An electronics maker moves trays of components between cleanrooms by hand and wants that work done without people. It needs a driverless tow vehicle and the wheeled four-shelf rack that it tows, coupling and uncoupling by itself. People share the aisles and sometimes push a rack by hand.

The vehicle takes orders over the site's private 5G network and finds its way without wires in the floor. The floor is smooth, conductive and often mopped. Vehicle and shelves must be earthed to it, and no lubricant may lie open. With a dead battery, one person must be able to free the vehicle and push it away. A parked rack must still show a light and send a camera picture all shift. This is a mid-priced product.

| Need | Target or limit |
|---|---|
| Volume | 50 a year |
| Load | 60 kg on each of four shelves |
| Tray stacks | 400 × 360 mm, up to 250 mm high |
| Speed, loaded | at least 0.7 m/s |
| Stop from full speed, loaded, mopped floor | within 0.8 m |
| Shift without charging | 8 h |
| Supply | 24 V, 110 W on average |
| Aisle for a turn on the spot | 1,500 mm |
| Rack height; lowest shelf | at most 1,700; 500 mm |
| Rack floor space, wheels swung out | 1,250 × 850 mm |
| Vehicle's parking bay | 900 × 600 mm |
| Vehicle and empty rack | at most 170 kg |
| Horizontal shock on the coupling | 1,000 N |
| Parking error, along and across | up to 15 mm |
| Dips in the floor | up to 5 mm |
| Safety | ISO 3691-4 |

# The design

**Fitting a train into a 1.5 m circle**

The aisle decides the layout. A tractor ahead of a metre-long rack makes a train of nearly 1.8 m, which can't turn on the spot in 1.5 m. So the vehicle goes under the rack, with its drive axle near the rack's middle. The rack is 620 × 1,000 mm. Its farthest point, a castor swung outward, passes about 675 mm from the pivot, so the train turns in 1.35 m.

That makes height scarce. With the lowest shelf at 435 mm, panel, rail, hitch plate and socket block bring the underside to 385. The lowered tow pin ends at 375, so it passes with 10 to spare, or 5 in a dip.

Width is scarce too. Gearhead, motor, brake and encoder are 180 mm long. Two such sets in line with the axle need 360 mm between the gear cases, where I have 200; the body would grow from 450 to 610. So a spur pair sets each motor 60 mm off the axle, one forward and one back, and the two lie side by side.

**Pull and grip**

I count 108 kg of vehicle, 43 of rack, 240 of load and 3 of trays: 394 kg. Rolling takes about 60 N, and 0.3 m/s² takes another 118 N. A 100 W, 0.32 Nm motor through 10:1 planetary and 3:1 spur gears at 85% gives 8 Nm at the wheel. On a 75 mm radius, two wheels pull 213 N. At 3,000 rpm the 150 mm wheels run at 100 rpm, or 0.78 m/s. At the 14 Nm peak the 60-tooth gear carries 14 / 0.045 = 311 N on a 15 mm face, which is light work for hardened 42CrMo4: some 455 MPa on the flanks, of 700 even if only tempered.

Fixed drive wheels among four castors would lose their grip in the first dip. Each drive therefore slides on two 12 mm rods, ±10 mm, under two springs of 2.4 N/mm. Pressed 55 mm, each spring gives 132 N; with the drive's own 77 N, a tyre carries 341 N. At a friction of 0.6 the pair slips at 409 N, and in a 5 mm dip at about 380. The tread is soft TPU of 75 Shore A, and three turned grooves split it into ribs of at most 8.5 mm, from under which mop water can escape.

Pressing harder would lift the vehicle off its castors. They keep 380 N. Towing pulls at 398 mm height and tips the vehicle onto its rear pair, whose wheels trail to 285 mm: 380 × 285 / 398 = 272 N before the front lifts. A flat steel bar of 4.4 kg under each floor plate is part of that. Without the two, the figure is 210 N, less than the rated pull. Under each hangs a square bar of 5 kg, between the castors' sweep and the bulkhead; the 98 N of this second pair let me press the springs their last 10 mm. A counterweight at the front balances the battery at the rear. On a stuck rack the motors' peak pulls 2 × 14 / 0.075 = 373 N and would lift the front, so the drivers must cap a straight pull at 260, but not a turn on the spot, which needs more; that isn't set yet.

**A pin that may miss**

The vehicle stops up to 15 mm off its mark, so the coupling must forgive. A hardened 25 mm pin rises 50 mm into a funnelled acetal block. The pin's nose is 13 mm across and the funnel's mouth 47 mm, so it catches a pin 17 mm off. A spring of 40 to 70 N pushes the pin up, and a crank only pushes it down; if the pin misses, the spring yields and nothing jams. With the hitch slack, lowering takes 70 N × 26 mm = 1.8 Nm of the worm gearmotor's 3 Nm, and the worm holds without a brake.

Across the aisle, four acetal pads with 15° ramps run between two guide rails on the rack. They meet a rail up to 22 mm off line and then leave 5 mm of play a side. The socket's slot leaves 6.5, so the pads steer the rack and the pin only pulls.

For the 1,000 N shock, the load stands 49 mm above the middle of the upper bush. Even where the spring's bore begins, the pin sees at most 58 Nm on 1,270 mm³, or 46 MPa; even soft, its steel yields above 300. On the rack, two cross rails share the pull: 500 × 570 / 4 = 71 Nm, or 96 MPa in 25 mm tube with a 1 mm wall. With shelf load and tilt it is about 130 MPa, against a yield near 200. One 60 kg stack over one rail adds 600 × (1,140 − 400) / 8 = 56 Nm instead and makes it about 185: too near, so both need the posts' 1.2 mm wall.

**Making fifty**

At this volume I avoid tooling where flat stock will do. The chassis is laser-cut S235, 4 to 8 mm thick, welded and coated. The covers are 1.5 mm DC01. Gear cases and suspension blocks are milled from 6061, with each gear case's bearing and seal seats, and each yoke's two rod seats, bored in one set-up. The holes that locate the yokes are reamed after welding, and slots at the lower blocks let no tolerance strain a drive.

The hood is vacuum-formed ABS, because the 5G antennas sit under it and steel would screen them. The form needs 5° of draft and rounded edges. The bumper is moulded foam with a tape switch on its nose. Small bezels and boxes are printed.

The rack is 304 tube and 0.8 mm sheet, TIG welded and passivated. A middle rail under half a shelf's load sees 300 N × 950 / 8 = 36 Nm, or 48 MPa.

I buy motors, gearheads, brakes, bearings, castors, battery, scanners, switchgear and electronics units. The gears run in closed cases on grease for life, behind a lip seal.

**People, leads and dead batteries**

Two safety scanners at opposite corners look out under the bumpers. Stop buttons and tape switches act through a safety relay, which removes the drivers' torque and drops contactors and brakes. Two knobs in a pocket in the right flank, seen from the front, work by Bowden cable without power: one opens both brakes, the other draws the pin down.

Cables pass the bulkheads in grommets and hang in loops to the sprung drives. The rear cover's wiring meets one plug, reached through the battery door, so the cover comes off whole. No lead joins rack and vehicle; the rack's box has its own battery.

Assembly starts with the welded chassis. Bench-built drives go in from below, then belly pan, steel bars, bumpers and castors. The bars cover the belly pan's screws, so they come off before it. The pin module drops through the deck, and electronics, covers and hood follow. For service the battery slides out at the rear after two door screws and two thumb screws.

**Check against the brief**

- Load: met by calculation for 60 kg spread over a shelf, 48 MPa of 200; 60 kg in one stack midway, 600 × (1,900 − 360) / 8 = 116 Nm or 156 MPa, is to be tested.
- Tray stacks: met, 329 mm clear.
- Speed: met, 0.78 m/s.
- Stop: 0.56 m at a friction of 0.3, 0.64 by the brakes alone, and an estimated 0.69 if the controlled ramp fails; met on paper, to be tested.
- Shift: 960 Wh against 110 W × 8 h = 880 Wh. Met when new, missed with age: 80% is 768 Wh, or 7 h, so the pack must grow to 1,100 Wh. The 110 W is to be tested. Driving loaded, the units' rated 70 W and 55 W for rolling exceed it, so the share of standing time must be worked out first.
- Rack light and camera: 5.2 Ah at 0.5 A is 10 h, met when new; at 80% it is 8.3 h, and the pack is due for replacement. It is one more battery to charge.
- Aisle: the space is met at 1.35 m. The turn needs an estimated 51 Nm until the loaded rack's castors trail, then 29. The motors give 69 at peak but 39 rated. The tyres grip for 76 on a dry floor, but at a mopped floor's 0.3 for only 682 N × 0.3 × 0.185 m = 38 Nm. So starting the turn fully loaded is missed on a wet floor; on a dry one it is to be tested, since the swivel torque is unmeasured. With the square bars' weight on the tyres the start takes a grip of 51 / (682 × 0.185) = 0.40; without it, 0.47. The soft, grooved tread must reach 0.47 on a mopped floor all the same, as a margin, and until a test has shown that, the wet start stays missed. Such a tread wears sooner, and its dust is to be checked.
- Rack: met, 1,500 high, lowest shelf at 435, 1,120 × 740 with castors swung out.
- Parking bay: met, 780 × 510, or 511 with the pin's knob pulled out.
- Mass: my budget was 123 kg with trays; the pieces add up to about 154. Both meet 170, to be weighed.
- Shock: met in the pin, and in the cross rails under a spread load; socket block, welds and bridge to be tested.
- Parking error: caught at 17 mm along and 22 across; to be tested, because the vehicle must creep until the pin snaps up into the slot.
- Dips: met, 10 mm of travel.
- Earthing: conductive castors on bare seats, to be tested.
- Lubricant: gears and ball bushes are sealed and the pin's bushes run dry; the castors' races are to be checked.
- Network and route: a 5G modem, and a front camera with its computer; to be tested.
- Dead battery: the two knobs free brakes and pin while the hitch is slack; the force to push the vehicle away is to be tested.
- Rack pushed by hand: full, an estimated 44 N to roll and 112 to start with castors crosswise; to be measured.
- ISO 3691-4: to be assessed.
- Volume suits these processes; cost is not costed.

Three weak spots stay open; against the first I chose weak brakes. In an emergency stop the castors' lever shrinks to 235 mm and the margin to 224 N. With brakes of 0.32 Nm the rack would push with about as much, and the rear pair might lift briefly. So the brakes have 0.2 Nm. With the gears' drag they hold 188 N at the tyres, and the rack pushes with 188 × 286 / 394 = 136 N. The vehicle's own 108 kg, slowing at 0.63 m/s² about 200 mm up, add 34 N; the sum of 170 N is to be proved in a loaded stop, as is the controlled 0.7 m/s² ramp, which asks for 156 + 38 = 194 N. Even at a mopped floor's 0.3 the tyres hold 205 N, so the brakes stop the train there in 0.64 m, or within 0.69 after a missed ramp. The scanners look through the rack's castors, so arcs under 5 m radius toward the leading scanner's side are barred and the train turns on the spot there. Loaded on a wet floor it can't yet, so the buyer must say whether the route has such corners. And sheets too large to tumble have their edges broken by hand, which needs inspection.

design.py (build123d, millimetres) builds the pieces and their assembly, and ends with product, the parts list, where each made piece names the folder of its shop programs. Its other words: bodies: what moves as one, the first standing still; joins: how the copies of a body hold; joints: a tree, each at 0 in the pose drawn; stops: copies that meet at the end of a range; couples: gears, screws, belts and cables; followers: pushed along until they touch; rolls: how it runs on the floor; springs: their two ends; cables: drawn only; order: each copy with the way it comes from, and how far; show: about six seconds of the product at work; along: threaded on before the wire is fixed; carries: the load of its use; yearly: how many are made in a year; spec: the ratings, loads, sizes and flows of such a product; drives: what moves each axis; tools: tool points with their payload. Part 1 of 4:

FILE: design.py
"""Under-ride cleanroom tow vehicle, coupled to its four-shelf rack.

The origin lies on the floor under the middle of the drive axle; the face with the buttons looks toward -y.
"""
import math

from build123d import *


# ---------------------------------------------------------------- body
BODY_W, BODY_L, BODY_R = 450, 700, 50
SIDE, NOSE = BODY_W / 2, BODY_L / 2
SKIN = 1.5
EDGE_BREAK, THIN_BREAK = 0.3, 0.2                      # brushed onto blanks that are too large to tumble; the smaller on thin sheet
SKIRT_Z, FLOOR_Z, DECK_Z = 68, 104, 321                # undersides of bumper, floor and deck
COVER_Z0, COVER_Z1 = FLOOR_Z, DECK_Z - 0.5
COVER_HOLE = 5.5                                       # for M4, with room for the weldment's tolerance
SEAM_Y, SEAM = 97, 1                                   # joint between end and side covers
POST_X, SCREW_Z = 154, 215                             # the two screws in each end face
SIDE_SCREWS = [(88, 140), (88, SCREW_Z), (88, 290)]
RETURN_SCREWS = [(106, 140), (106, 290)]
DOOR_W, DOOR_EARS, DOOR_Z0, DOOR_Z1, HATCH_W, HATCH_LAP = 292, (330, 24), 140, 312, 280, 4  # battery door
HOOD_W, HOOD_L, HOOD_R, HOOD_EDGE, HOOD_DRAFT, HOOD_WALL, HOOD_SHEET = 426, 676, 60, 14, 5, 2.5, 3
PILLAR_H, PILLAR_FLATS, HOOD_HOLE, HOOD_EYE, HOOD_SIGHT, HOOD_GAP, HOOD_WASHER = 40, 17, 7, 47, 15, 0.5, (15, 5.3, 1.2)  # 1 kN in a screw presses the hood with 7 MPa
PILLARS = [(x, y) for x in (-175, 175) for y in (-280, 30, 280)]
PAD_X, PAD_Y, PAD_L, PAD_H = 255, 245, 150, 24         # PAD_X: the faces that bear on the rack, with 5 of play a side
PAD_TIP, PAD_LEAD = 238, 15                            # the ramps meet a rail that is up to 22 off line at 15 degrees
PAD_HOLE_X, PAD_PITCH, EAR_X, EAR_L = 240, 36, 248, 56

# ---------------------------------------------------------------- front face
FASCIA_W, FASCIA_H, FASCIA_Z, FASCIA_T = 164, 90, 263, 1
ROCKERS, ROCKER_CUT = [(x, 280) for x in (-62, -33, 33, 62)], (13, 19.3)
BUTTONS, BUTTON_D = [(-62, 250), (-32, 250)], 19
STOP_AT, STOP_D = (50, 248), 16
USB_AT, USB_CUT = (0, 253), (16, 7)
EYE_Z, EYE_D, EYE_NECK, EYE_BORE = 170, 42, 36, 26
HIGH_SENSORS, LOW_SENSORS, SENSOR_CUT = [(-162, 306), (162, 306)], [(-110, 120), (110, 120)], (22, 14)
FLANK_SENSOR = (215, 130)                              # y and z of the window at the inner end of each light
LIGHT_Z, LIGHT_H, LIGHT_T, LIGHT_X, LIGHT_Y, LIGHT_SLOT = 123, 30, 3, 124, 230, 14
REAR_ROW_Z, REAR_ROW_X, REAR_STOP = 124, 55, (-165, 285)  # isolator and charge socket; the stop button as high as the face allows
PANEL_PLAY = 0.3                                       # on the size of each cut-out

# ---------------------------------------------------------------- hand releases
# They lie in a pocket in the right flank: pulled right out, the pin's knob stands 1 past the pads and passes the rack's posts by 29.
POCKET_AT, POCKET, POCKET_R, POCKET_DEPTH = (5, 262), (124, 70), 5, 40  # y and z; the opening; from the flank to its floor
POCKET_FLANGE, POCKET_RELIEF, POCKET_GAP, POCKET_SCREWS = 18, 3, 0.3, (48, 46)
POCKET_CLINCH = 5.4, 7.9                               # shank and body of a clinch nut M4
KNOB_PITCH, KNOB_D, KNOB_L, KNOB_HEAD = 64, 12, 70, 30
KNOB_SWITCH_X, KNOB_SWITCH_GAP = 14, 1                 # the switch looks up at the rim of the brakes' knob, and loses it after 7 of pull

# ---------------------------------------------------------------- chassis
FLOOR_T, DECK_T, BULK_T, FLOOR_INSET = 6, 5, 4, 3
FLOOR_TOP, DECK_TOP = FLOOR_Z + FLOOR_T, DECK_Z + DECK_T
BAY = 125                                              # half the length of the drive bay
BULK_Y, FLANGE_END = BAY + BULK_T, 72
KEEL_W, KEEL_Z, ARCH_W, ARCH_Z = 330, 25, 160, 60
PAN_W, PAN_LIP, PAN_TOP, PAN_SCREWS = 180, 9, 80, [(-35, 70), (35, 70)]
CABLE_HOLES, CABLE_HOLE_D = [(-182, 185), (182, 185)], 40
POST_T, POST_Y0, POST_Y1, POST_NOSE, POST_THREAD = 8, 303, 325, 20, 11
WINDOW_W, WINDOW_Y0, WINDOW_Y1 = 280, 148, 318
CASTER_XS, CASTER_Y, CASTER_D, CASTER_TRAIL = (-140, 80), 260, 75, 25  # each pair stands off centre, clear of the scanner in its corner
CASTER_PLATE, CASTER_PLATE_T, CASTER_BOLTS = (100, 85), 4, (80, 60)  # top plate to EN 12532
SHELF_POSTS, SHELF_POST_H = [(x, y) for x in (-120, 120) for y in (-160, -310)], 35
SHELF_Z = FLOOR_TOP + SHELF_POST_H                     # underside of electronics plate and battery tray
FUSES, FUSE_PITCH = [(190, -215), (160, -215)], 60     # main and charge fuse
WEIGHT_AT, WEIGHT, WEIGHT_SCREWS = (10, -234), (192, 188, 25), [(-30, -165), (-30, -305)]  # balances the battery about the drive axle
# Weight for the tyres' grip, low and near the axle: a flat bar under each floor plate, above the castors' wheels and the scanners' beam,
# and under it a square one, between the wheels' sweep and the bulkhead, where the scanners are blind.
TRACTION_AT, TRACTION, TRACTION_PITCH = (0, -177), (320, 70, 25), 270
BALLAST_AT, BALLAST = (0, -164.5), (315, 45, 45)
SCANNER_AT, SCANNER_D, SCANNER_PLUG, SCANNER_ROOM = (SIDE - BODY_R, BODY_R - NOSE), 80, 16, 84  # front right and rear left corner
SCANNER_HOLES, SCANNER_WINDOW = [(-20, 20), (20, 20), (20, -20)], (150, -258)
LEAD_HOLE, LEAD_HOLE_D = (180, -150), 14               # for the tape switch
BUMPER_INSET, BUMPER_DEPTH, BUMPER_SLOPE, BUMPER_END, CARRIER_T = 2, 30, (23, 17), 135, 4
BUMPER_REACH = 40                                      # 24 ahead of the stop buttons; docking at 0.1 m/s, the loaded train brakes in 8, but 0.2 s of delay can add 20, so a wall may still touch them: to be tested
BUMPER_TOP = FLOOR_Z - CARRIER_T
BUMPER_SCREWS = [(s * x, y) for s in (-1, 1) for x, y in ((209, -155), (209, -245), (80, -334))]
TIP_ROOM = (8, 3)                                      # in the foam, for each screw's tip
TAPE_T, TAPE_H = 6, 14                                 # the switching edge round the foam's nose

# ---------------------------------------------------------------- drive
WHEEL_D, WHEEL_W, TRACK, RIM_D, DISH_D, DISH, DISH_BREAK = 150, 40, 370, 134, 116, 12, 0.5
TREAD_GROOVES, TREAD_GROOVE = (10, 20, 30), (3, 3)     # their middles across the tyre; width and depth
AXLE_Z, WHEEL_X = WHEEL_D / 2, (TRACK - WHEEL_W) / 2
MODULE, GEAR_TEETH, PINION_TEETH, BACKLASH, PLANET_RATIO = 1.5, 60, 20, 0.1, 10
OFFSET = MODULE * (GEAR_TEETH + PINION_TEETH) / 2
AXLE_D, BEARING_D, BEARING_W, RACE_D = 20, 47, 14, 28.6            # 6204-2RS on k6
SEAT_D, SLIP_D, END_FLOAT = BEARING_D - 0.02, BEARING_D + 0.01, 0.2  # N7 in the carrier, H7 in the cover
SEAL_BORE, SEAL_D, SEAL_W = 25, 35, 7
COVER_X, COVER_T, CASE_T = 100, 18, 44                 # along the axle: gear cover, then carrier
CASE_X = COVER_X + COVER_T
COLLAR_D, COLLAR_W, GEAR_BORE, GEAR_FACE, GEAR_W, GEAR_HUB = 26, 3, 22, 15, 17, 36
GEAR_SHIM = (28, AXLE_D + 0.1, 1)                      # DIN 988: keeps the hub off the bearing's seal
GEAR_X = CASE_X + COLLAR_W
RING_X = GEAR_X + GEAR_W + GEAR_SHIM[2] + BEARING_W
AXLE_X0, AXLE_X1 = CASE_X - BEARING_W, WHEEL_X + WHEEL_W - DISH - 1
KEY, KEY_SINK, KEY_RISE, KEYSEAT = 6, 3.5, 2.8, 5.98   # DIN 6885, P9 in the shaft
GEAR_KEY, WHEEL_KEY = (GEAR_X + 8, 14), (WHEEL_X + 14, 20)         # middle, length
PINION_X, PINION_W, PINION_BORE, PINION_KEY, PINION_SINK, PINION_RISE = 120, 17, 14, 5, 3, 2.3
GEARHEAD_COLLAR, SHAFT_END, PINION_KEY_L, PINION_HUB = 5, 35, 25, 24  # output of a 60 planetary gearhead: shaft 14 x 30
HUB_L = PINION_X - COVER_X - GEARHEAD_COLLAR
PINION_L = HUB_L + PINION_W
CASE_H, CASE_BACK, CASE_FRONT, EAR_DROP, EAR_END, CASE_R = 52, 58, 86, 15, 122, 7
GEAR_ROOM, PINION_ROOM, PINION_DEPTH, RELIEF_D, RELIEF = 96, 38, 26, 41, 2
COVER_FRONT, CASE_THREAD, DOWEL_DEPTH, HEAD_ROOM = 92, 14, 11, 9.5
CASE_SCREWS, CASE_DOWELS = [(x, y) for x in (-48, 76) for y in (-42, 42)], [(32, -45), (32, 45)]
FRAME, PILOT_D, GEARHEAD_PCD, MOTOR_PCD, BRAKE_PCD, ENCODER_PCD = 60, 40, 52, 70, 48, 32
GEARHEAD_L, MOTOR_L, MOTOR_FLANGE, BRAKE_L, ENCODER_L, SHAFT_D = 55, 75, 8, 30, 20, 8
BRAKE_PILOT, ENCODER_PILOT, PILOT_H = 36, 22, 1.5      # spigots that centre the brake on the motor and the encoder on the brake
SHAFT_FLAT, HUB_PLAY = 0.5, 0.02                       # the brake's hub slides onto the flat of the motor's tail shaft, so no force passes the motor's bearings
LEVER_R, LEVER_Z, LEVER_SWING = 52, -12, 15            # the brake's hand release
MOTOR_X = COVER_X - GEARHEAD_L
BRAKE_X = MOTOR_X - MOTOR_L
ENCODER_X = BRAKE_X - BRAKE_L
ROD_X, ROD_Y, ROD_D, ROD_L, ROD_SEAT, TRAVEL = 140, 100, 12, 166, 12, 10
BUSH_D, BUSH_L, SHOE_BUSH_D = 19, 28, 14               # KH1228 ball bushes: 415 N at most on each, of 510 static
BUSH_SEAT_D = BUSH_D - 0.01                            # K7, the seat of a KH bush's drawn cup in light metal
BLOCK_W, BLOCK_H, BLOCK_NOSE, BLOCK_PITCH, BLOCK_THREAD, SINK_D = 40, 20, 12, 26, 14, 13.6
# The yoke spaces a drive's rods as the carrier's bores are spaced. One shoulder screw at each end of it, in holes that are reamed in line
# after welding, locates the drive; a third, in an upright slot, holds the floating block sideways only. The other end is clamped, its lower
# block through slots. The slots take 1 up or down, twice the worst sum of rod, seats and threads, so that no tolerance can strain the drive.
FLOAT, BLOCK_PIN_D, BLOCK_PIN_L, BLOCK_PIN_THREAD = 1, 8, 10, 13  # ISO 7379
PIN_SLOT_W, SLOT_PLAY = BLOCK_PIN_D + 0.2, 1
BLOCK_BACK = BAY - ROD_Y
ROD_Z = KEEL_Z + BLOCK_H - ROD_SEAT
BLOCK_TOP = ROD_Z + ROD_L + BLOCK_H - ROD_SEAT
SPRING_Z0, SPRING_Z1 = AXLE_Z + CASE_H, BLOCK_TOP - BLOCK_H
# 132 N a spring and the drive's own 77 put 341 N on each tyre; 380 N stay on the castors, and none lifts under 260 N of pull on the pin.
WHEEL_SPRING = dict(wire=2.5, outer=30, active_coils=8, free_length=115, fitted_length=SPRING_Z1 - SPRING_Z0)
BUMP_D, BUMP_L = 22, SPRING_Z1 - SPRING_Z0 - TRAVEL
DROOP_D, DROOP_T, STOP_GRIP = 22, AXLE_Z - EAR_DROP - TRAVEL - KEEL_Z - BLOCK_H, 0.2
GUARD_X0, GUARD_X1, GUARD_Y, GUARD_Z0, GUARD_Z1, GUARD_TAB = 164, 218, 88, 108, 167, 100
GUARD_SCREWS = [(y, BLOCK_TOP - BLOCK_H / 2) for y in (-35, 35)]

# ---------------------------------------------------------------- tow pin
PIN_D, PIN_PLAY, STROKE, PIN_TOP, PIN_HEAD, PIN_BORE, PIN_BORE_DEPTH = 25, 0.04, 50, 425, (32, 4), 16, 64
PIN_NOSE, WIPER_LAP = 6, 2                             # with the pin down, its full shank still stands 2 above the wiper's lip
WIPER_D, WIPER_H, WIPER_COLLAR, WIPER_LIP = 33, 4, (31, 1), 2  # snap-in wiper 25 x 33 x 4/7: its groove, the collar that keeps it, its lip above that
BRIDGE_W, BRIDGE_L, BRIDGE_T, WELL_W, WELL_L = 170, 244, 6, 134, 196
BRIDGE_TOP = DECK_TOP + BRIDGE_T
BRIDGE_SCREWS = [(x, y) for x in (-60, 0, 60) for y in (-110, 110)]
HOUSING_Z0, HOUSING_Z1, HOUSING_D, NECK_D, FLANGE_D, FLANGE_T, FLANGE_PCD = 290, PIN_TOP - STROKE - PIN_NOSE - WIPER_LAP - WIPER_LIP, 40, 44, 80, 8, 64
PIN_BUSH_D, PIN_BUSH_L, WIPER_Z = 28, 20, HOUSING_Z1 - WIPER_COLLAR[1] - WIPER_H
SHOE_W, SHOE_FRONT, SHOE_BACK, SHOE_T, GUIDE_Y = 104, 34, 43, 10, 30
SHOE_Z = HOUSING_Z0 - SHOE_T
PIN_Z = SHOE_Z - PIN_HEAD[1]
ROLLER_LIFT = 2                                        # with the crank up the roller stands clear, so a pin that snaps up lands on the housing
THROW, ROLLER_D, ROLLER_W, CRANK_T, CRANK_Y, CRANK_HUB, CRANK_TIP, CRANK_BORE = (STROKE + ROLLER_LIFT) / 2, 16, 11, 10, -47, 12, 8, 8
CRANK_Z = HOUSING_Z0 + ROLLER_LIFT + ROLLER_D / 2 - THROW
BRACKET_W, BRACKET_T, WEB_Y, BRACKET_TOP_END, BRACKET_FOOT_END = 120, 4, -52, -90, 45
FOOT_Z = DECK_TOP - ROD_L                              # top of the bracket's foot
BRACKET_SCREWS = [(-40, -78), (40, -78)]
WORM_HOLES = [(x, z) for x in (-14, 14) for z in (-28, 14)]
SWITCHES = [(45, SHOE_Z + SHOE_T / 2), (-45, SHOE_Z + SHOE_T / 2 - STROKE)]  # pin up, pin down
GUIDE_D, GUIDE_L = 10, 126
HITCH_SENSOR, HITCH_SENSOR_Z, HITCH_SENSOR_L = (55, 0), 368, 50  # looks up at the rack's socket block
PULL_AT, PULL_D, PULL_GAP, FERRULE_D, FERRULE_L = (26, 0), 4, 0.5, 8, 60  # the hand release's rod, on which the shoe slides down freely
PIN_SPRING = dict(wire=1.6, outer=15, active_coils=46, free_length=247, fitted_length=PIN_Z + PIN_BORE_DEPTH - FOOT_Z)

# ---------------------------------------------------------------- electrics
PLATE_W, PLATE_Y0, PLATE_Y1, PLATE_T = 290, -317, -145, 2
PLATE_TOP = SHELF_Z + PLATE_T
COMPUTER_AT, COMPUTER = (-82, -232), (120, 110, 40)
COMPUTER_HOLES = [(x, y) for x in (-45, 45) for y in (-40, 40)]
BOARD_AT, BOARD, BOARD_R, BOARD_LIFT = (75, -232), (120, 100, 1.6), 3, 8
BOARD_HOLES = [(x, y) for x in (-55, 55) for y in (-45, 45)]
BOARD_PLUGS = {  # middles of the upright, keyed sockets
    "supply": (-40, 42), "pin motor": (-25, 42), "pin up": (-10, 42), "pin down": (5, 42), "drive bus": (20, 42), "relay": (40, 42),
    "computer": (-40, -43), "green": (-25, -43), "red": (-5, -43), "rockers": (15, -43), "front sensors": (35, -43),
    "front lights": (50, -23), "crank": (50, -13), "rear lights": (50, -3), "hitch": (50, 7), "rear sensors": (50, 17),
}
CAMERA_Y, CAMERA = -302, (30, 36)
CAMERA_HOLES = [(-9, 6), (9, 6), (0, -6)]
CAMERA_LIFT = EYE_Z - CAMERA[0] / 2 - PLATE_TOP
DRIVER_AT, DRIVER = (135, 265), (120, 80, 32)
DRIVER_HOLES = [(x, y) for x in (-55, 55) for y in (-30, 30)]
RAIL_Z, RAIL_L, RAIL_H, RAIL_SCREWS = 255, 380, 7.5, (-165, 0, 165)  # TS 35 top-hat rail, EN 60715
RAIL_WASHER = (12, 4.3, 1.6)                           # DIN 7349: keeps the screw's tip 0.6 short of the motor driver behind the bulkhead
COVER_PLUG_AT, COVER_PLUG, COVER_PLUG_HOLES = (-185, 265), (36, 46, 50), [(0, -30), (0, 30)]
TRAY_W, TRAY_Y0, TRAY_Y1, TRAY_T, TRAY_LIP, TRAY_STOP = 277, 149, 338, 2, 25, 240
BATTERY, BATTERY_PAD, BATTERY_FOOT = (270, 160, 150), (26, 186, 5), (28, 4)  # the pack slides on the pads up to the tray's front lip
BATTERY_FRONT, THUMB_X, THUMB_Y, CLINCH_D = TRAY_Y0 - 3, SHELF_POSTS[-1][0], 324, 6.4
BATTERY_Y, BATTERY_Z = BATTERY_FRONT + BATTERY[1] / 2, SHELF_Z + TRAY_T + BATTERY_PAD[2]
MODEM_AT, MODEM = (145, -70), (80, 110, 26)
MODEM_HOLES = [(x, y) for x in (-25, 25) for y in (-49, 49)]
ANTENNAS = [(180, -205), (180, 205)]

# ---------------------------------------------------------------- rack, about its own middle
RACK_W, RACK_L, RACK_Y = 620, 1000, -35
TUBE, TUBE_WALL, TUBE_R, UPRIGHT, UPRIGHT_SETBACK, PANEL_T, PANEL_INSET = 25, 1.2, 2, 15, 10, 0.8, 1.5
LIGHT_WALL = 1                                         # the shelves' rails, ribs and uprights
RACK_TRAIL, RACK_CROWN = 35, 10                        # a long offset and a crowned tread let the loaded castors swing standing
SHELF_PITCH = 355
SHELVES = [435 + k * SHELF_PITCH for k in range(4)]
RAIL_MIDS = [z - PANEL_T - TUBE / 2 for z in SHELVES]
UNDER_Z = RAIL_MIDS[0] - TUBE / 2
LEG_X, LEG_Y, LEG_Z = (RACK_W - TUBE) / 2, (RACK_L - TUBE) / 2, 109
END_L, SIDE_L = RACK_W - 2 * TUBE, RACK_L - 2 * TUBE
RIB_Y, RIB_H, RIB_L = 160, 10, (END_L - TUBE) / 2
POST_L, UPRIGHT_L = SHELVES[-1] - PANEL_T - LEG_Z, SHELF_PITCH - PANEL_T - TUBE
POST_MID = LEG_Z + POST_L / 2
GUIDE_RAIL_Z, GUIDE_MITRE, RAIL_CAP, CAP_T = 312, 60, (48, 24), 1
SIDE_ROD_D, SIDE_ROD_Z = 6, 650
PLUG_W, PLUG_FLANGE, PLUG_H = 22.2, 4, 18
HITCH_W, HITCH_T, HITCH_END, HITCH_HOLE = 120, 5, 168, 46
# The funnel catches a pin that is 17 off; the slot leaves it 6.5 a side across the rack, more than the pads' play
SOCKET_BLOCK, SOCKET, FUNNEL, SOCKET_LAND, SOCKET_RELIEF = (130, 70, 19), (38, 27), 10, 6, 2
SOCKET_SCREWS = [(x, y) for x in (-46, 46) for y in (-22, 22)]
HITCH_Z = UNDER_Z - HITCH_T
SOCKET_Z = HITCH_Z - SOCKET_BLOCK[2]
MARKER_W, MARKER_H, MARKER_LEG, MARKER_X, MARKER_PITCH, MARKER_PILOT = 126, 24, 24, 220, 80, 2.7
LAMP_X, LAMP_D = 16, 8
CARD_W, CARD_H, CARD_T, CARD_AT = 92, 183, 1.5, (-254, 1398)
BOX_W, BOX_H, BOX_D, BOX_WALL, BOX_R, BOX_AT, BOX_PLATE_T = 105, 180, 50, 3, 5, (263, 1397), 4
BOX_HOLES = [(x, z) for x in (-32, 8) for z in (-60, 55)]
LID_PANEL, LID_PANEL_AT, LID_SUNK = (84, 140), (0, -9), 0.5  # the sunk panel under the roof camera
LID_HOLES, LID_BOSS = [(x, z) for x in (-46, 46) for z in (-83.5, 83.5)], 10
BOX_CAMERA, BOX_CAMERA_CUT, BOX_BUTTON_Z, BOX_JACK_X = (-10, 74), (28, 16), -25, 28
BOX_PACK, BOX_PACK_AT = (76, 56, 38), (0, 20)          # six 18650 cells, 3S2P
BOX_LEAD, POST_HOLE_D, LEAD_OUT_Z = (LEG_X - BOX_AT[0], -70), 10, 390  # the lamp's lead runs down inside the post
LEAD_IN_Z = BOX_AT[1] + BOX_LEAD[1]
LOAD, LOAD_Y, LOAD_PITCH, SLIP_SHEET = (390, 350), 245, 8, (440, 420, 1)
LOAD_SHIFTS = [8, 0, 6, 4, 14, 10, 22, 26, 4, -4, -2, 6, -8, 2, -6, -10, 6, -8, 0, -10, -2, -4]  # stacked by hand
SLIP_AFTER, SLIP_SHIFT = 3, 8

# ---------------------------------------------------------------- modelling helpers
SUB = Mode.SUBTRACT
CLEAR = {3: 3.4, 4: 4.5, 5: 5.5, 6: 6.6, 8: 9}
PITCH = {3: 0.5, 4: 0.7, 5: 0.8, 6: 1, 8: 1.25, 12: 1.75}
CORE = {3: 2.5, 4: 3.3, 5: 4.2, 6: 5, 8: 6.8, 12: 10.2}
MIDDLE, SIGNS = [(0, 0)], (-1, 1)
X, Y, Z = Vector(1, 0, 0), Vector(0, 1, 0), Vector(0, 0, 1)


def ring(pcd, count, start=0, about=(0, 0)):
    """Points evenly spaced on a pitch circle."""
    turns = [math.radians(start + 360 * k / count) for k in range(count)]
    return [(about[0] + pcd / 2 * math.cos(t), about[1] + pcd / 2 * math.sin(t)) for t in turns]


def moved(points, by):
    return [(x + by[0], y + by[1]) for x, y in points]


def corners(x, y):
    return [(sx * x, sy * y) for sx in SIGNS for sy in SIGNS]


def aim(point, way):
    """A place whose z points along way."""
    return Plane(point, z_dir=way).location


def boss(d, z0, z1, at=MIDDLE, on=Plane.XY, mode=Mode.ADD):
    with Locations(*[on.location * Pos(x, y, (z0 + z1) / 2) for x, y in at]):
        Cylinder(d / 2, abs(z1 - z0), mode=mode)


def hole(d, z0, z1, at=MIDDLE, on=Plane.XY):
    boss(d, z0, z1, at, on, SUB)


def pad(size, z0, z1, at=MIDDLE, on=Plane.XY, r=0, mode=Mode.ADD):
    """A rectangle with corner radius r, extruded from z0 to z1."""
    with BuildSketch(on.offset(min(z0, z1))) as outline:
        with Locations(*at):
            RectangleRounded(*size, r) if r else Rectangle(*size)
    extrude(outline.sketch, abs(z1 - z0), dir=on.z_dir, mode=mode)


def window(size, z0, z1, at=MIDDLE, on=Plane.XY, r=0):
    pad(size, z0, z1, at, on, r, SUB)


def upright_slot(width, play, z0, z1, at, on):
    """A hole of that width, drawn out by play both ways along y."""
    with BuildSketch(on.offset(z0)) as slots:
        with Locations(*at):
            SlotOverall(width + 2 * play, width, rotation=90)
    extrude(slots.sketch, z1 - z0, dir=on.z_dir, mode=SUB)


def tapped(m, face, depth, at=MIDDLE, on=Plane.XY):
    """Blind threads from the level face to face + depth, drilled two pitches further."""
    hole(m, face, face + depth, at, on)
    hole(CORE[m], face, face + depth + math.copysign(2 * PITCH[m], depth), at, on)


def outline(points, r=0, on=Plane.XY):
    """A polygon whose corners have the radius r."""
    with BuildSketch(on) as sketch:
        with BuildLine():
            Polyline(*points, close=True)
        make_face()
        if r:
            fillet(sketch.vertices(), r)
    return sketch.sketch


def strip(points, t, r, on=Plane.XY):
    """The section of sheet t thick whose middle runs through points, with bends of inside radius r."""
    line = [Vector(*p) for p in points]
    right = [(b - a).normalized().cross(Z) for a, b in zip(line, line[1:])]
    pairs = list(zip([right[0], *right], [*right, right[-1]]))
    faces = {s: [p + (a + b) * (s * t / 2 / (1 + a.dot(b))) for p, (a, b) in zip(line, pairs)] for s in SIGNS}
    with BuildSketch(on) as sketch:
        with BuildLine():
            Polyline(*faces[1], *faces[-1][::-1], close=True)
        make_face()
        for s in SIGNS:
            for corner, (a, b) in list(zip(faces[s], pairs))[1:-1]:
                fillet(sketch.vertices().sort_by_distance(corner)[0], r + t if a.cross(b).Z * s > 0 else r)
    return sketch.sketch


def break_edges(t, size):
    """Chamfers the cut edges that the sheet, t thick, has so far; with size 0 it stays as the laser leaves it."""
    if size:
        across = lambda edge: abs(edge.length - t) < 0.001
        chamfer([edge for face in faces() if face.edges().filter_by(across) for edge in face.edges() if not across(edge)], size)


def turned(profile, mode=Mode.ADD):
    """Revolves (diameter, z) points about z."""
    revolve(outline([(d / 2, z) for d, z in profile], on=Plane.XZ), Axis.Z, mode=mode)


def hexagon(flats, z0, z1, on=Plane.XY, mode=Mode.ADD):
    extrude(outline(ring(flats / math.cos(math.pi / 6), 6), on=on.offset(z0)), z1 - z0, dir=on.z_dir, mode=mode)


def keyseat(width, length, floor, middle):
    """A round-ended seat along z in a shaft, open toward +x."""
    with BuildSketch(Plane.YZ.offset(floor)) as seat:
        with Locations((0, middle)):
            SlotOverall(length, width, rotation=90)
    extrude(seat.sketch, width, mode=SUB)


def keyway(width, reach, z0, z1):
    window((reach, width), z0, z1, [(reach / 2, 0)])


def sleeve(outer, bore, length):
    with BuildPart() as part:
        boss(outer, 0, length)
        hole(bore, 0, length)
    return part.part


def plate(size, t, r=0, holes=(), d=0):
    with BuildPart() as part:
        pad(size, 0, t, r=r)
        if holes:
            hole(d, 0, t, holes)
    return part.part


# ================================================================ chassis: MIG welded in a jig, then powder coated
CASTER_PATTERN = corners(CASTER_BOLTS[0] / 2, CASTER_BOLTS[1] / 2)
CASTER_HOLES = [p for x in CASTER_XS for p in moved(CASTER_PATTERN, (x, -CASTER_Y))]
FUSE_HOLES = [p for fuse in FUSES for p in ring(FUSE_PITCH, 2, 90, fuse)]
BLOCK_ZS = KEEL_Z + BLOCK_H / 2, BLOCK_TOP - BLOCK_H / 2
BLOCK_SEATS, BLOCK_SLOTS = [(s * ROD_X, BLOCK_ZS[1]) for s in SIGNS], [(-ROD_X, BLOCK_ZS[0])]
BLOCK_SCREWS, YOKE_SCREWS = (ring(BLOCK_PITCH, 2, about=(ROD_X, z)) for z in BLOCK_ZS)
TRACTION_SCREWS = ring(TRACTION_PITCH, 2, about=TRACTION_AT)
BULKHEAD_THREADS = moved(DRIVER_HOLES, DRIVER_AT) + moved(COVER_PLUG_HOLES, COVER_PLUG_AT) + [(x, RAIL_Z) for x in RAIL_SCREWS] + PAN_SCREWS
PAD_SCREWS = [(x, y + s * PAD_PITCH / 2) for x, y in corners(PAD_HOLE_X, PAD_Y) for s in SIGNS]


def make_floor_plate():
    half, front = SIDE - FLOOR_INSET, -NOSE + FLOOR_INSET
    with BuildPart() as part:
        pad((2 * half, -BULK_Y - front), 0, FLOOR_T, [(0, (front - BULK_Y) / 2)])
        fillet(part.edges().filter_by(Axis.Z).group_by(Axis.Y)[0], BODY_R - FLOOR_INSET)
        hole(CLEAR[8], 0, FLOOR_T, CASTER_HOLES)
        hole(CLEAR[4], 0, FLOOR_T, BUMPER_SCREWS)
        hole(5, 0, FLOOR_T, SHELF_POSTS + FUSE_HOLES)
        hole(6, 0, FLOOR_T, WEIGHT_SCREWS + TRACTION_SCREWS)
        hole(CLEAR[5], 0, FLOOR_T, moved(SCANNER_HOLES, SCANNER_AT))
        hole(SCANNER_PLUG + 0.4, 0, FLOOR_T, [SCANNER_AT])
        hole(LEAD_HOLE_D, 0, FLOOR_T, [LEAD_HOLE])
    return part.part


def make_bulkhead(edge=EDGE_BREAK):
    x, y = SIDE - SKIN - BULK_T / 2, -BAY - BULK_T / 2
    with BuildPart() as part:
        extrude(strip([(-x, -FLANGE_END), (-x, y), (x, y), (x, -FLANGE_END)], BULK_T, BULK_T, Plane.XY.offset(FLOOR_Z)), DECK_Z - FLOOR_Z, dir=Z)
        pad((KEEL_W, 2 * (FLOOR_Z - KEEL_Z)), BAY, BULK_Y, [(0, FLOOR_Z)], Plane.XZ, r=6)
        window((ARCH_W, 2 * (ARCH_Z - KEEL_Z)), BAY, BULK_Y, [(0, KEEL_Z)], Plane.XZ, r=20)
        break_edges(BULK_T, edge)
        hole(CABLE_HOLE_D, BAY, BULK_Y, CABLE_HOLES, Plane.XZ)
        hole(CLEAR[6], BAY, BULK_Y, YOKE_SCREWS, Plane.XZ)
        hole(BLOCK_PIN_D + 0.02, BAY, BULK_Y, BLOCK_SEATS, Plane.XZ)
        upright_slot(CLEAR[6], SLOT_PLAY, BAY, BULK_Y, BLOCK_SCREWS, Plane.XZ)
        upright_slot(PIN_SLOT_W, SLOT_PLAY, BAY, BULK_Y, BLOCK_SLOTS, Plane.XZ)
        hole(4, BAY, BULK_Y, BULKHEAD_THREADS, Plane.XZ)
        hole(4, -SIDE, SIDE, [(-y, z) for y, z in SIDE_SCREWS + RETURN_SCREWS], Plane.YZ)
    return part.part


def make_end_post():
    """Lies flat: x runs toward the cover, y is the height."""
    tip, low, high = NOSE - SKIN, SCREW_Z - POST_NOSE / 2, SCREW_Z + POST_NOSE / 2
    with BuildPart() as part:
        extrude(outline([(POST_Y0, FLOOR_TOP), (POST_Y1, FLOOR_TOP), (POST_Y1, low - 10), (tip, low), (tip, high),
                         (POST_Y1, high + 10), (POST_Y1, DECK_Z), (POST_Y0, DECK_Z)]), POST_T, dir=Z)
        tapped(4, tip, -POST_THREAD, [(SCREW_Z, POST_T / 2)], Plane.YZ)
    return part.part


def make_deck(edge=EDGE_BREAK):
    with BuildPart() as part:
        pad((BODY_W, BODY_L), 0, DECK_T, r=BODY_R)
        pad((2 * EAR_X, EAR_L), 0, DECK_T, [(0, s * PAD_Y) for s in SIGNS], r=8)
        window((WINDOW_W, WINDOW_Y1 - WINDOW_Y0), 0, DECK_T, [(0, s * (WINDOW_Y0 + WINDOW_Y1) / 2) for s in SIGNS], r=10)
        window((WELL_W, WELL_L), 0, DECK_T, r=6)
        break_edges(DECK_T, edge)
        hole(5, 0, DECK_T, PILLARS + BRIDGE_SCREWS)
        hole(4, 0, DECK_T, moved(MODEM_HOLES, MODEM_AT))
        hole(CLEAR[5], 0, DECK_T, PAD_SCREWS)
        hole(6.5, 0, DECK_T, ANTENNAS)
    return part.part


def make_counterweight():
    t = WEIGHT[2]
    with BuildPart() as part:
        pad(WEIGHT[:2], 0, t, [WEIGHT_AT], r=10)
        hole(t, 0, t, [(x, y) for x, y in CASTER_HOLES if abs(x - WEIGHT_AT[0]) < WEIGHT[0] / 2])  # over the castor's nuts
        hole(CLEAR[6], 0, t, WEIGHT_SCREWS)
    return part.part


def make_traction_weight():
    with BuildPart() as part:
        pad(TRACTION[:2], 0, TRACTION[2], [TRACTION_AT], r=10)
        hole(CLEAR[6], 0, TRACTION[2], TRACTION_SCREWS)
    return part.part


def make_ballast_bar():
    """Sawn from square bar; it shares the flat bar's screws."""
    with BuildPart() as part:
        pad(BALLAST[:2], 0, BALLAST[2], [BALLAST_AT])
        hole(CLEAR[6], 0, BALLAST[2], TRACTION_SCREWS)
    return part.part


def make_belly_pan():
    """Closes the drive bay between the two gear cases, and catches what falls from brakes and crank."""
    x, y, z = PAN_W / 2 + 2 * SKIN, BULK_Y + SKIN / 2, KEEL_Z - 1.5 * SKIN
    with BuildPart() as part:
        extrude(strip([(-y, PAN_TOP), (-y, z), (y, z), (y, PAN_TOP)], SKIN, SKIN, Plane.YZ), PAN_W / 2, both=True)
        extrude(strip([(-x, z + PAN_LIP), (-x, z), (x, z), (x, z + PAN_LIP)], SKIN, SKIN, Plane.XZ), BAY - 5, both=True)
        hole(COVER_HOLE, -BULK_Y - SKIN, BULK_Y + SKIN, PAN_SCREWS, Plane.XZ)
    return part.part


# ================================================================ covers
def played(size):
    return size[0] + PANEL_PLAY, size[1] + PANEL_PLAY


def round_corner(inset, x0, y1):
    """The line from the end face at x0 round the front right corner to the side at -y1."""
    return [(x0, -NOSE + inset), (SIDE - inset, -NOSE + inset), (SIDE - inset, -y1)]


def end_cover(edge, hatch=False):
    """What front and rear cover share: the U, its screw holes, the light slots and the low and flank sensors' windows."""
    x, y, end = SIDE - SKIN / 2, -NOSE + SKIN / 2, -SEAM_Y - SEAM / 2
    extrude(strip([(-x, end), (-x, y), (x, y), (x, end)], SKIN, BODY_R - SKIN, Plane.XY.offset(COVER_Z0)), COVER_Z1 - COVER_Z0, dir=Z)
    if hatch:
        window((HATCH_W, DOOR_Z1 - DOOR_Z0 - 2 * HATCH_LAP), NOSE - SKIN, NOSE, [(0, (DOOR_Z0 + DOOR_Z1) / 2)], Plane.XZ, r=2)
    break_edges(SKIN, edge)
    hole(COVER_HOLE, NOSE - SKIN, NOSE, [(s * POST_X, SCREW_Z) for s in SIGNS], Plane.XZ)
    hole(COVER_HOLE, -SIDE, SIDE, [(-y, z) for y, z in RETURN_SCREWS], Plane.YZ)
    window(played(SENSOR_CUT), NOSE - SKIN, NOSE, LOW_SENSORS, Plane.XZ)
    window(played(SENSOR_CUT), -SIDE, SIDE, [(-FLANK_SENSOR[0], FLANK_SENSOR[1])], Plane.YZ)
    slot = 2 * (SIDE - LIGHT_X - 8), 2 * (NOSE - LIGHT_Y - 8)
    window(slot, LIGHT_Z - LIGHT_SLOT / 2, LIGHT_Z + LIGHT_SLOT / 2, [(s * SIDE, -NOSE) for s in SIGNS])


def control_holes(z0, z1, on):
    window(ROCKER_CUT, z0, z1, ROCKERS, on)
    window(played(USB_CUT), z0, z1, [USB_AT], on)
    hole(BUTTON_D + PANEL_PLAY, z0, z1, BUTTONS, on)
    hole(STOP_D + PANEL_PLAY, z0, z1, [STOP_AT], on)


def make_front_cover(edge=EDGE_BREAK):
    with BuildPart() as part:
        end_cover(edge)
        control_holes(NOSE - SKIN, NOSE, Plane.XZ)
        window(played(SENSOR_CUT)[::-1], NOSE - SKIN, NOSE, HIGH_SENSORS, Plane.XZ)
        hole(EYE_NECK + PANEL_PLAY, NOSE - SKIN, NOSE, [(0, EYE_Z)], Plane.XZ)
    return part.part


def make_rear_cover(edge=EDGE_BREAK):
    with BuildPart() as part:
        end_cover(edge, hatch=True)
        hole(BUTTON_D + PANEL_PLAY, NOSE - SKIN, NOSE, [(s * REAR_ROW_X, REAR_ROW_Z) for s in SIGNS], Plane.XZ)
        hole(STOP_D + PANEL_PLAY, NOSE - SKIN, NOSE, [REAR_STOP], Plane.XZ)
    return part.part


def make_side_cover():
    with BuildPart() as part:
        pad((2 * SEAM_Y - SEAM, COVER_Z1 - COVER_Z0), 0, SKIN, [(0, (COVER_Z0 + COVER_Z1) / 2)], r=1)
        hole(COVER_HOLE, 0, SKIN, [(s * y, z) for s in SIGNS for y, z in SIDE_SCREWS])
    return part.part


POCKET_HOLES, POCKET_RIM = corners(*POCKET_SCREWS), POCKET_DEPTH - SKIN
KNOBS = [(KNOB_PITCH / 2, 0), (-KNOB_PITCH / 2, 0)]    # brakes, pin
POCKET_SILL = Plane.XZ.offset(POCKET[1] / 2)


def make_release_cover():
    with BuildPart() as part:
        add(make_side_cover())
        window(POCKET, 0, SKIN, [POCKET_AT], r=POCKET_R)
        hole(CLEAR[4], 0, SKIN, moved(POCKET_HOLES, POCKET_AT))
    return part.part


def make_release_pocket():
    """A folded pan with closed corners; z = 0 is its floor, and its two flanges lie behind the cover."""
    (w, h), t, top = POCKET, SKIN, POCKET_RIM - SKIN / 2
    x, y = (w + t) / 2, (h + t) / 2
    with BuildPart() as part:
        hat = [(-y - POCKET_FLANGE, top), (-y, top), (-y, -t / 2), (y, -t / 2), (y, top), (y + POCKET_FLANGE, top)]
        extrude(strip(hat, t, t, Plane.YZ), w / 2 - POCKET_RELIEF, both=True)
        extrude(strip([(-x, POCKET_RIM), (-x, -t / 2), (x, -t / 2), (x, POCKET_RIM)], t, t, Plane.XZ), h / 2 - POCKET_RELIEF, both=True)
        pad((w + 2 * t, t), POCKET_RELIEF, POCKET_RIM - t - POCKET_RELIEF, ring(2 * y, 2, 90))
        pad((t, h - 2 * POCKET_GAP), POCKET_RELIEF, POCKET_RIM, ring(2 * x, 2))
        hole(POCKET_CLINCH[0], POCKET_RIM - t, POCKET_RIM, POCKET_HOLES)
        hole(KNOB_D + 0.5, -t, 0, KNOBS)
        hole(12.5, 0, t, [(KNOBS[0][0], KNOB_SWITCH_X)], POCKET_SILL)
    return part.part


def make_battery_door(edge=EDGE_BREAK):
    with BuildPart() as part:
        pad((DOOR_W, DOOR_Z1 - DOOR_Z0), 0, SKIN, [(0, (DOOR_Z0 + DOOR_Z1) / 2)], r=6)
        pad(DOOR_EARS, 0, SKIN, [(0, SCREW_Z)], r=6)
        break_edges(SKIN, edge)
        hole(COVER_HOLE, 0, SKIN, [(s * POST_X, SCREW_Z) for s in SIGNS])
    return part.part


def make_fascia(edge=THIN_BREAK):
    with BuildPart() as part:
        pad((FASCIA_W, FASCIA_H), 0, FASCIA_T, [(0, FASCIA_Z)], r=4)
        break_edges(FASCIA_T, edge)
        control_holes(0, FASCIA_T, Plane.XY)
        window((USB_CUT[0] + 2, USB_CUT[1] + 1), 0, FASCIA_T, [USB_AT])
    return part.part


def make_light_lens():
    with BuildPart() as part:
        extrude(strip(round_corner(-LIGHT_T / 2, LIGHT_X, LIGHT_Y), LIGHT_T, BODY_R), LIGHT_H / 2, both=True)
    return part.part


BEZEL_RIM, BEZEL_L = 2.5, 8
BEZEL = [(EYE_BORE + 4, BEZEL_RIM), (EYE_D - 2, BEZEL_RIM), (EYE_D, BEZEL_RIM - 1), (EYE_D, 0), (EYE_NECK, 0),
         (EYE_NECK, 0.5 - BEZEL_L), (EYE_NECK - 1, -BEZEL_L), (EYE_BORE, -BEZEL_L), (EYE_BORE, BEZEL_RIM - 2)]


def make_camera_bezel():
    with BuildPart() as part:
        turned(BEZEL)
    return part.part


def hood_body(inset):
    """The hood's outside, or with the wall as inset its inside."""
    with BuildPart() as part:
        with BuildSketch():
            RectangleRounded(HOOD_W - 2 * inset, HOOD_L - 2 * inset, HOOD_R - inset)
        extrude(amount=PILLAR_H + HOOD_WALL - inset, taper=HOOD_DRAFT)
        fillet(part.edges().group_by(Axis.Z)[-1], HOOD_EDGE - inset)
    return part.part


def make_hood():
    outside, inside = hood_body(0), hood_body(HOOD_WALL)
    with BuildPart() as part:
        add(outside)
        add(inside, mode=SUB)
        window((HOOD_W, HOOD_L), 0, HOOD_GAP)
        hole(HOOD_EYE, PILLAR_H - 1, PILLAR_H + HOOD_WALL)
        hole(HOOD_HOLE, PILLAR_H - 1, PILLAR_H + HOOD_WALL, PILLARS)
        hole(HOOD_SIGHT, PILLAR_H - 1, PILLAR_H + HOOD_WALL, [HITCH_SENSOR])
    return part.part


def make_guide_pad():
    root, tip, face, half = SIDE + 1 - PAD_HOLE_X, PAD_TIP - PAD_HOLE_X, PAD_X - PAD_HOLE_X, PAD_L / 2
    flat = half - (face - tip) / math.tan(math.radians(PAD_LEAD))
    with BuildPart() as part:
        extrude(outline([(root, -half), (tip, -half), (face, -flat), (face, flat), (tip, half), (root, half)], 3), PAD_H, dir=Z)
        hole(5, 0, PAD_H, ring(PAD_PITCH, 2, 90))
    return part.part


def make_bumper():
    """Skinned foam. The tape switch lies on its nose and trips first; the foam gives the overtravel. One corner is cut away for the scanner."""
    with BuildPart() as part:
        pad((BODY_W - 2 * BUMPER_INSET, BODY_L + 2 * (BUMPER_REACH - TAPE_T)), SKIRT_Z, BUMPER_TOP, r=BODY_R - BUMPER_INSET)
        underside = part.faces().sort_by(Axis.Z)[0]
        chamfer(underside.edges(), *BUMPER_SLOPE, reference=underside)
        window((BODY_W - 2 * BUMPER_DEPTH, BODY_L - 2 * BUMPER_DEPTH), SKIRT_Z, BUMPER_TOP, r=BODY_R - BUMPER_DEPTH)
        split(bisect_by=Plane.XZ.offset(BUMPER_END))
        hole(SCANNER_ROOM, SKIRT_Z, BUMPER_TOP, [SCANNER_AT])
        window((BODY_W, BODY_W), SKIRT_Z, BUMPER_TOP - TAPE_H, moved([SCANNER_WINDOW], (SIDE, -SIDE)))
        hole(TIP_ROOM[0], BUMPER_TOP - TIP_ROOM[1], BUMPER_TOP, BUMPER_SCREWS)
    return part.part


def make_bumper_carrier():
    inset, width = (BUMPER_INSET + BUMPER_DEPTH) / 2, BUMPER_DEPTH - BUMPER_INSET
    x, y = SIDE - inset, -NOSE + inset
    with BuildPart() as part:
        extrude(strip([(-x, -BUMPER_END), (-x, y), (x, y), (x, -BUMPER_END)], width, BODY_R - BUMPER_DEPTH, Plane.XY.offset(BUMPER_TOP)), CARRIER_T, dir=Z)
        hole(SCANNER_ROOM, BUMPER_TOP, FLOOR_Z, [SCANNER_AT])
        hole(4, BUMPER_TOP, FLOOR_Z, BUMPER_SCREWS)
    return part.part


# ================================================================ drive module; z runs outward along the axle
GEARHEAD_HOLES = ring(GEARHEAD_PCD, 4, 45, (OFFSET, 0))
CASE_OUTLINE = [(-EAR_END, CASE_H), (-EAR_END, -EAR_DROP), (-CASE_BACK, -EAR_DROP), (-CASE_BACK, -CASE_H),
                (CASE_FRONT, -CASE_H), (CASE_FRONT, -EAR_DROP), (EAR_END, -EAR_DROP), (EAR_END, CASE_H)]
CASE_SEAT, LEAD_IN, HEAD_SINK = RING_X - BEARING_W - CASE_X, 0.5, 6


def lead_in(d, z, way, at=MIDDLE, on=Plane.XY):
    """Chamfers the mouth of a bore that opens at level z toward way (1 or -1)."""
    with Locations(*[on.location * Pos(x, y, z - way * LEAD_IN / 2) for x, y in at]):
        Cone(*(d / 2, d / 2 + LEAD_IN)[::way], LEAD_IN, mode=SUB)


def make_carrier():
    """Gear case and suspension slide in one; z = 0 is the joint face, which takes flange sealant over a fill of grease for life."""
    with BuildPart() as part:
        extrude(outline(CASE_OUTLINE, CASE_R), CASE_T, dir=Z)
        hole(GEAR_ROOM, 0, CASE_SEAT)
        hole(PINION_ROOM, 0, PINION_DEPTH, [(OFFSET, 0)])
        hole(SEAT_D, 0, CASE_SEAT + BEARING_W)
        hole(RELIEF_D, 0, CASE_SEAT + BEARING_W + RELIEF)
        hole(SEAL_D, 0, CASE_T)
        lead_in(SEAT_D, CASE_SEAT, -1)
        lead_in(SEAL_D, CASE_T, 1)
        tapped(5, 0, CASE_THREAD, CASE_SCREWS)
        hole(4.98, 0, DOWEL_DEPTH, CASE_DOWELS)
        hole(4.7, 0, DOWEL_DEPTH + 1.5, CASE_DOWELS)
        rods = [(s * ROD_Y, ROD_X - CASE_X) for s in SIGNS]
        hole(BUSH_SEAT_D, -CASE_H, CASE_H, rods, Plane.XZ)
        lead_in(BUSH_SEAT_D, -CASE_H, -1, rods, Plane.XZ)
    return part.part


def make_gear_cover():
    """z = 0 takes the gearhead."""
    with BuildPart() as part:
        pad((CASE_BACK + COVER_FRONT, 2 * CASE_H), 0, COVER_T, [((COVER_FRONT - CASE_BACK) / 2, 0)], r=CASE_R)
        hole(SLIP_D, COVER_T - BEARING_W - END_FLOAT, COVER_T)
        hole(RELIEF_D, COVER_T - BEARING_W - RELIEF / 2, COVER_T)
        hole(PILOT_D + 0.02, 0, COVER_T, [(OFFSET, 0)])
        lead_in(SLIP_D, COVER_T, 1)
        lead_in(PILOT_D + 0.02, 0, -1, [(OFFSET, 0)])
        hole(CLEAR[5], 0, COVER_T, CASE_SCREWS + GEARHEAD_HOLES)
        hole(HEAD_ROOM, COVER_T - HEAD_SINK, COVER_T, GEARHEAD_HOLES)
        hole(5.02, 0, COVER_T, CASE_DOWELS)
    return part.part


def rod_seats(at):
    hole(ROD_D + 0.03, BLOCK_H - ROD_SEAT, BLOCK_H, at)
    lead_in(ROD_D + 0.03, BLOCK_H, 1, at)
    with Locations(*[aim((x, y, 0), -Z) for x, y in at]):
        CounterSinkHole(CLEAR[6] / 2, SINK_D / 2, BLOCK_H, 90)


def block_threads(y, pinned=False, clamped=False):
    """Size, face, depth and places of the threads in the end at y: one if it takes a shoulder screw, and two if it is clamped."""
    rows = [(BLOCK_PIN_THREAD, MIDDLE)] * pinned + [(BLOCK_THREAD, ring(BLOCK_PITCH, 2))] * clamped
    return [(6, -y, math.copysign(depth, y), moved(points, (0, BLOCK_H / 2))) for depth, points in rows]

END_THREADS, FLOATING_THREADS = block_threads(BLOCK_BACK, clamped=True), block_threads(BLOCK_BACK - FLOAT, pinned=True)


def lower_block(back, rows):
    with BuildPart() as part:
        pad((BLOCK_W, back + BLOCK_NOSE), 0, BLOCK_H, [(0, (back - BLOCK_NOSE) / 2)])
        fillet(part.edges().filter_by(Axis.Z).group_by(Axis.Y)[0], 6)
        rod_seats(MIDDLE)
        for threads in rows:
            tapped(*threads, Plane.XZ)
    return part.part


def make_end_block():
    return lower_block(BLOCK_BACK, END_THREADS)


def make_floating_block():
    return lower_block(BLOCK_BACK - FLOAT, FLOATING_THREADS)


YOKE_SEATS, YOKE_THREADS = ring(2 * ROD_Y, 2, 90), block_threads(-BAY, pinned=True, clamped=True) + block_threads(BAY - FLOAT, pinned=True)
GUARD_THREADS = 4, -BLOCK_W / 2, 10, [(y, BLOCK_TOP - z) for y, z in GUARD_SCREWS]


def make_yoke():
    """Lies on its back; -y is the end that is clamped."""
    with BuildPart() as part:
        pad((BLOCK_W, 2 * BAY - FLOAT), 0, BLOCK_H, [(0, -FLOAT / 2)], r=1)
        rod_seats(YOKE_SEATS)
        for threads in YOKE_THREADS:
            tapped(*threads, Plane.XZ)
        tapped(*GUARD_THREADS, Plane.YZ)
    return part.part


def make_wheel_guard():
    """Keeps what the tyre throws off the driver and the cables above it."""
    x = ROD_X + BLOCK_W / 2 + SKIN / 2
    with BuildPart() as part:
        arch = [(-GUARD_Y, GUARD_Z0), (-GUARD_Y, GUARD_Z1), (GUARD_Y, GUARD_Z1), (GUARD_Y, GUARD_Z0)]
        extrude(strip(arch, SKIN, SKIN, Plane.YZ.offset(GUARD_X0)), GUARD_X1 - GUARD_X0, dir=X)
        extrude(strip([(x, BLOCK_TOP), (x, GUARD_Z1), (GUARD_X1, GUARD_Z1)], SKIN, SKIN, Plane.XZ), GUARD_TAB / 2, both=True)
        hole(CLEAR[4], x - SKIN, x + SKIN, GUARD_SCREWS, Plane.YZ)
    return part.part


ROD_THREAD = 18
ROD = [(0, 0), (ROD_D - 1, 0), (ROD_D, 0.5), (ROD_D, ROD_L - 0.5), (ROD_D - 1, ROD_L), (0, ROD_L)]


def make_guide_rod():
    with BuildPart() as part:
        turned(ROD)
        tapped(6, 0, ROD_THREAD)
        tapped(6, ROD_L, -ROD_THREAD)
    return part.part


def axle_profile(stock=0.0):
    """From the inner end; stock is left on the diameter of the seats that are ground."""
    journal, gear, wheel = AXLE_D + 0.01 + stock, GEAR_BORE - 0.02 + stock, AXLE_D - 0.02 + stock
    step, edge = GEAR_X + GEAR_W - 0.5, 0.5 + stock / 2
    return [(0, AXLE_X0), (journal - 2 * edge, AXLE_X0), (journal, AXLE_X0 + edge), (journal, CASE_X), (COLLAR_D, CASE_X), (COLLAR_D, GEAR_X),
            (gear, GEAR_X), (gear, step - 0.5), (gear - 1, step), (journal, step), (journal, RING_X), (wheel, RING_X + 0.5),
            (wheel, AXLE_X1 - edge), (wheel - 2 * edge, AXLE_X1), (0, AXLE_X1)]


AXLE_THREAD = 19


def make_axle():
    with BuildPart() as part:
        turned(axle_profile())
        keyseat(KEYSEAT, GEAR_KEY[1], GEAR_BORE / 2 - KEY_SINK, GEAR_KEY[0])
        keyseat(KEYSEAT, WHEEL_KEY[1], AXLE_D / 2 - KEY_SINK, WHEEL_KEY[0])
        tapped(8, AXLE_X1, -AXLE_THREAD)
    return part.part


def teeth(count):
    """An involute spur gear of 20 degrees, with a tooth on +x."""
    pitch, pressure = MODULE * count / 2, math.radians(20)
    base, tip, root = pitch * math.cos(pressure), pitch + MODULE, pitch - 1.25 * MODULE
    half = (math.pi * MODULE / 2 - BACKLASH) / 2 / pitch + math.tan(pressure) - pressure
    start = max(base, root)
    flank = [(r, half - math.tan(a := math.acos(base / r)) + a) for r in (start, (start + tip) / 2, tip)]
    at = lambda r, a: (r * math.cos(a), r * math.sin(a))
    with BuildSketch() as sketch:
        Circle(root)
        with BuildLine() as tooth:
            for s in SIGNS:
                ThreePointArc(*[at(r, s * a) for r, a in flank])
            ThreePointArc(at(tip, -flank[2][1]), (tip, 0), at(tip, flank[2][1]))
            Polyline(*[at(r, s * flank[0][1]) for r, s in ((start, -1), (root - 1, -1), (root - 1, 1), (start, 1))])
        face = make_face(mode=Mode.PRIVATE)
        with PolarLocations(0, count):
            add(face)
    return sketch.sketch


def make_gear():
    with BuildPart() as part:
        extrude(teeth(GEAR_TEETH), GEAR_FACE, dir=Z)
        boss(GEAR_HUB, 0, GEAR_W)
        hole(GEAR_BORE, 0, GEAR_W)
        lead_in(GEAR_BORE, 0, -1)
        keyway(KEY + 0.02, GEAR_BORE / 2 + KEY_RISE, 0, GEAR_W)
    return part.part


def make_pinion():
    with BuildPart() as part:
        extrude(Pos(0, 0, HUB_L) * teeth(PINION_TEETH), PINION_W, dir=Z)
        boss(PINION_HUB, 0, HUB_L)
        hole(PINION_BORE, 0, PINION_L)
        lead_in(PINION_BORE, 0, -1)
        keyway(PINION_KEY + 0.02, PINION_BORE / 2 + PINION_RISE, 0, PINION_L)
    return part.part


RING_L = WHEEL_X - RING_X
SEAL_RING = [(AXLE_D + 0.04, 0), (SEAL_BORE - 1, 0), (SEAL_BORE, 1), (SEAL_BORE, RING_L), (AXLE_D + 0.04, RING_L)]


def make_seal_ring():
    with BuildPart() as part:
        turned(SEAL_RING)
    return part.part


def make_wheel_hub():
    with BuildPart() as part:
        boss(RIM_D, 0, WHEEL_W)
        hole(DISH_D, WHEEL_W - DISH, WHEEL_W)
        chamfer(part.faces().sort_by(Axis.Z)[-1].inner_wires().edges(), DISH_BREAK)
        hole(AXLE_D, 0, WHEEL_W)
        lead_in(AXLE_D, 0, -1)
        keyway(KEY + 0.02, AXLE_D / 2 + KEY_RISE, 0, WHEEL_W)
    return part.part


def make_tyre():
    """Soft TPU of 75 Shore A. The grooves are turned after moulding and let mop water out from under the tread."""
    width, depth = TREAD_GROOVE
    floor, clear = WHEEL_D - 2 * depth, WHEEL_D + 2
    with BuildPart() as part:
        boss(WHEEL_D, 0, WHEEL_W)
        fillet(part.edges().filter_by(GeomType.CIRCLE), 4)
        hole(RIM_D, 0, WHEEL_W)
        for z in TREAD_GROOVES:
            turned([(floor, z - width / 2), (clear, z - width / 2), (clear, z + width / 2), (floor, z + width / 2)], SUB)
    return part.part


def coil(spring):
    return sleeve(spring["outer"], spring["outer"] - 2 * spring["wire"], spring["fitted_length"])


def make_wheel_spring():
    return coil(WHEEL_SPRING)


def make_bump_stop():
    return sleeve(BUMP_D, ROD_D - STOP_GRIP, BUMP_L)


def make_droop_stop():
    return sleeve(DROOP_D, ROD_D - STOP_GRIP, DROOP_T)


# ================================================================ tow pin module
FLANGE_HOLES = ring(FLANGE_PCD, 6)
PIN_L, PIN_CENTRE = PIN_TOP - PIN_Z, 4


def pin_profile(stock=0.0):
    shank = PIN_D - PIN_PLAY + stock
    return [(0, 0), (PIN_HEAD[0], 0), PIN_HEAD, (shank, PIN_HEAD[1]), (shank, PIN_L - PIN_NOSE), (PIN_D - 2 * PIN_NOSE, PIN_L),
            (PIN_CENTRE, PIN_L), (0, PIN_L - PIN_CENTRE / 2 / math.tan(math.radians(30)))]


def make_tow_pin():
    with BuildPart() as part:
        turned(pin_profile())
        hole(PIN_BORE, 0, PIN_BORE_DEPTH)
    return part.part


HOUSING_L, SEAT_Z, GROOVE_Z = HOUSING_Z1 - HOUSING_Z0, BRIDGE_TOP - HOUSING_Z0, WIPER_Z - HOUSING_Z0
HOUSING = [(PIN_BUSH_D + 1, 0), (HOUSING_D - 1, 0), (HOUSING_D, 0.5), (HOUSING_D, SEAT_Z), (FLANGE_D, SEAT_Z), (FLANGE_D, SEAT_Z + FLANGE_T),
           (NECK_D, SEAT_Z + FLANGE_T), (NECK_D, HOUSING_L - 1), (NECK_D - 2, HOUSING_L), (WIPER_COLLAR[0] + 0.6, HOUSING_L), (WIPER_COLLAR[0], HOUSING_L - 0.3),
           (WIPER_COLLAR[0], GROOVE_Z), (PIN_BUSH_D + 1, GROOVE_Z), (PIN_BUSH_D, GROOVE_Z - 0.5), (PIN_BUSH_D, 0.5)]


def make_pin_housing():
    with BuildPart() as part:
        turned(HOUSING)
        hole(WIPER_D, GROOVE_Z, GROOVE_Z + WIPER_H)
        hole(CLEAR[6], SEAT_Z, SEAT_Z + FLANGE_T, FLANGE_HOLES)
    return part.part
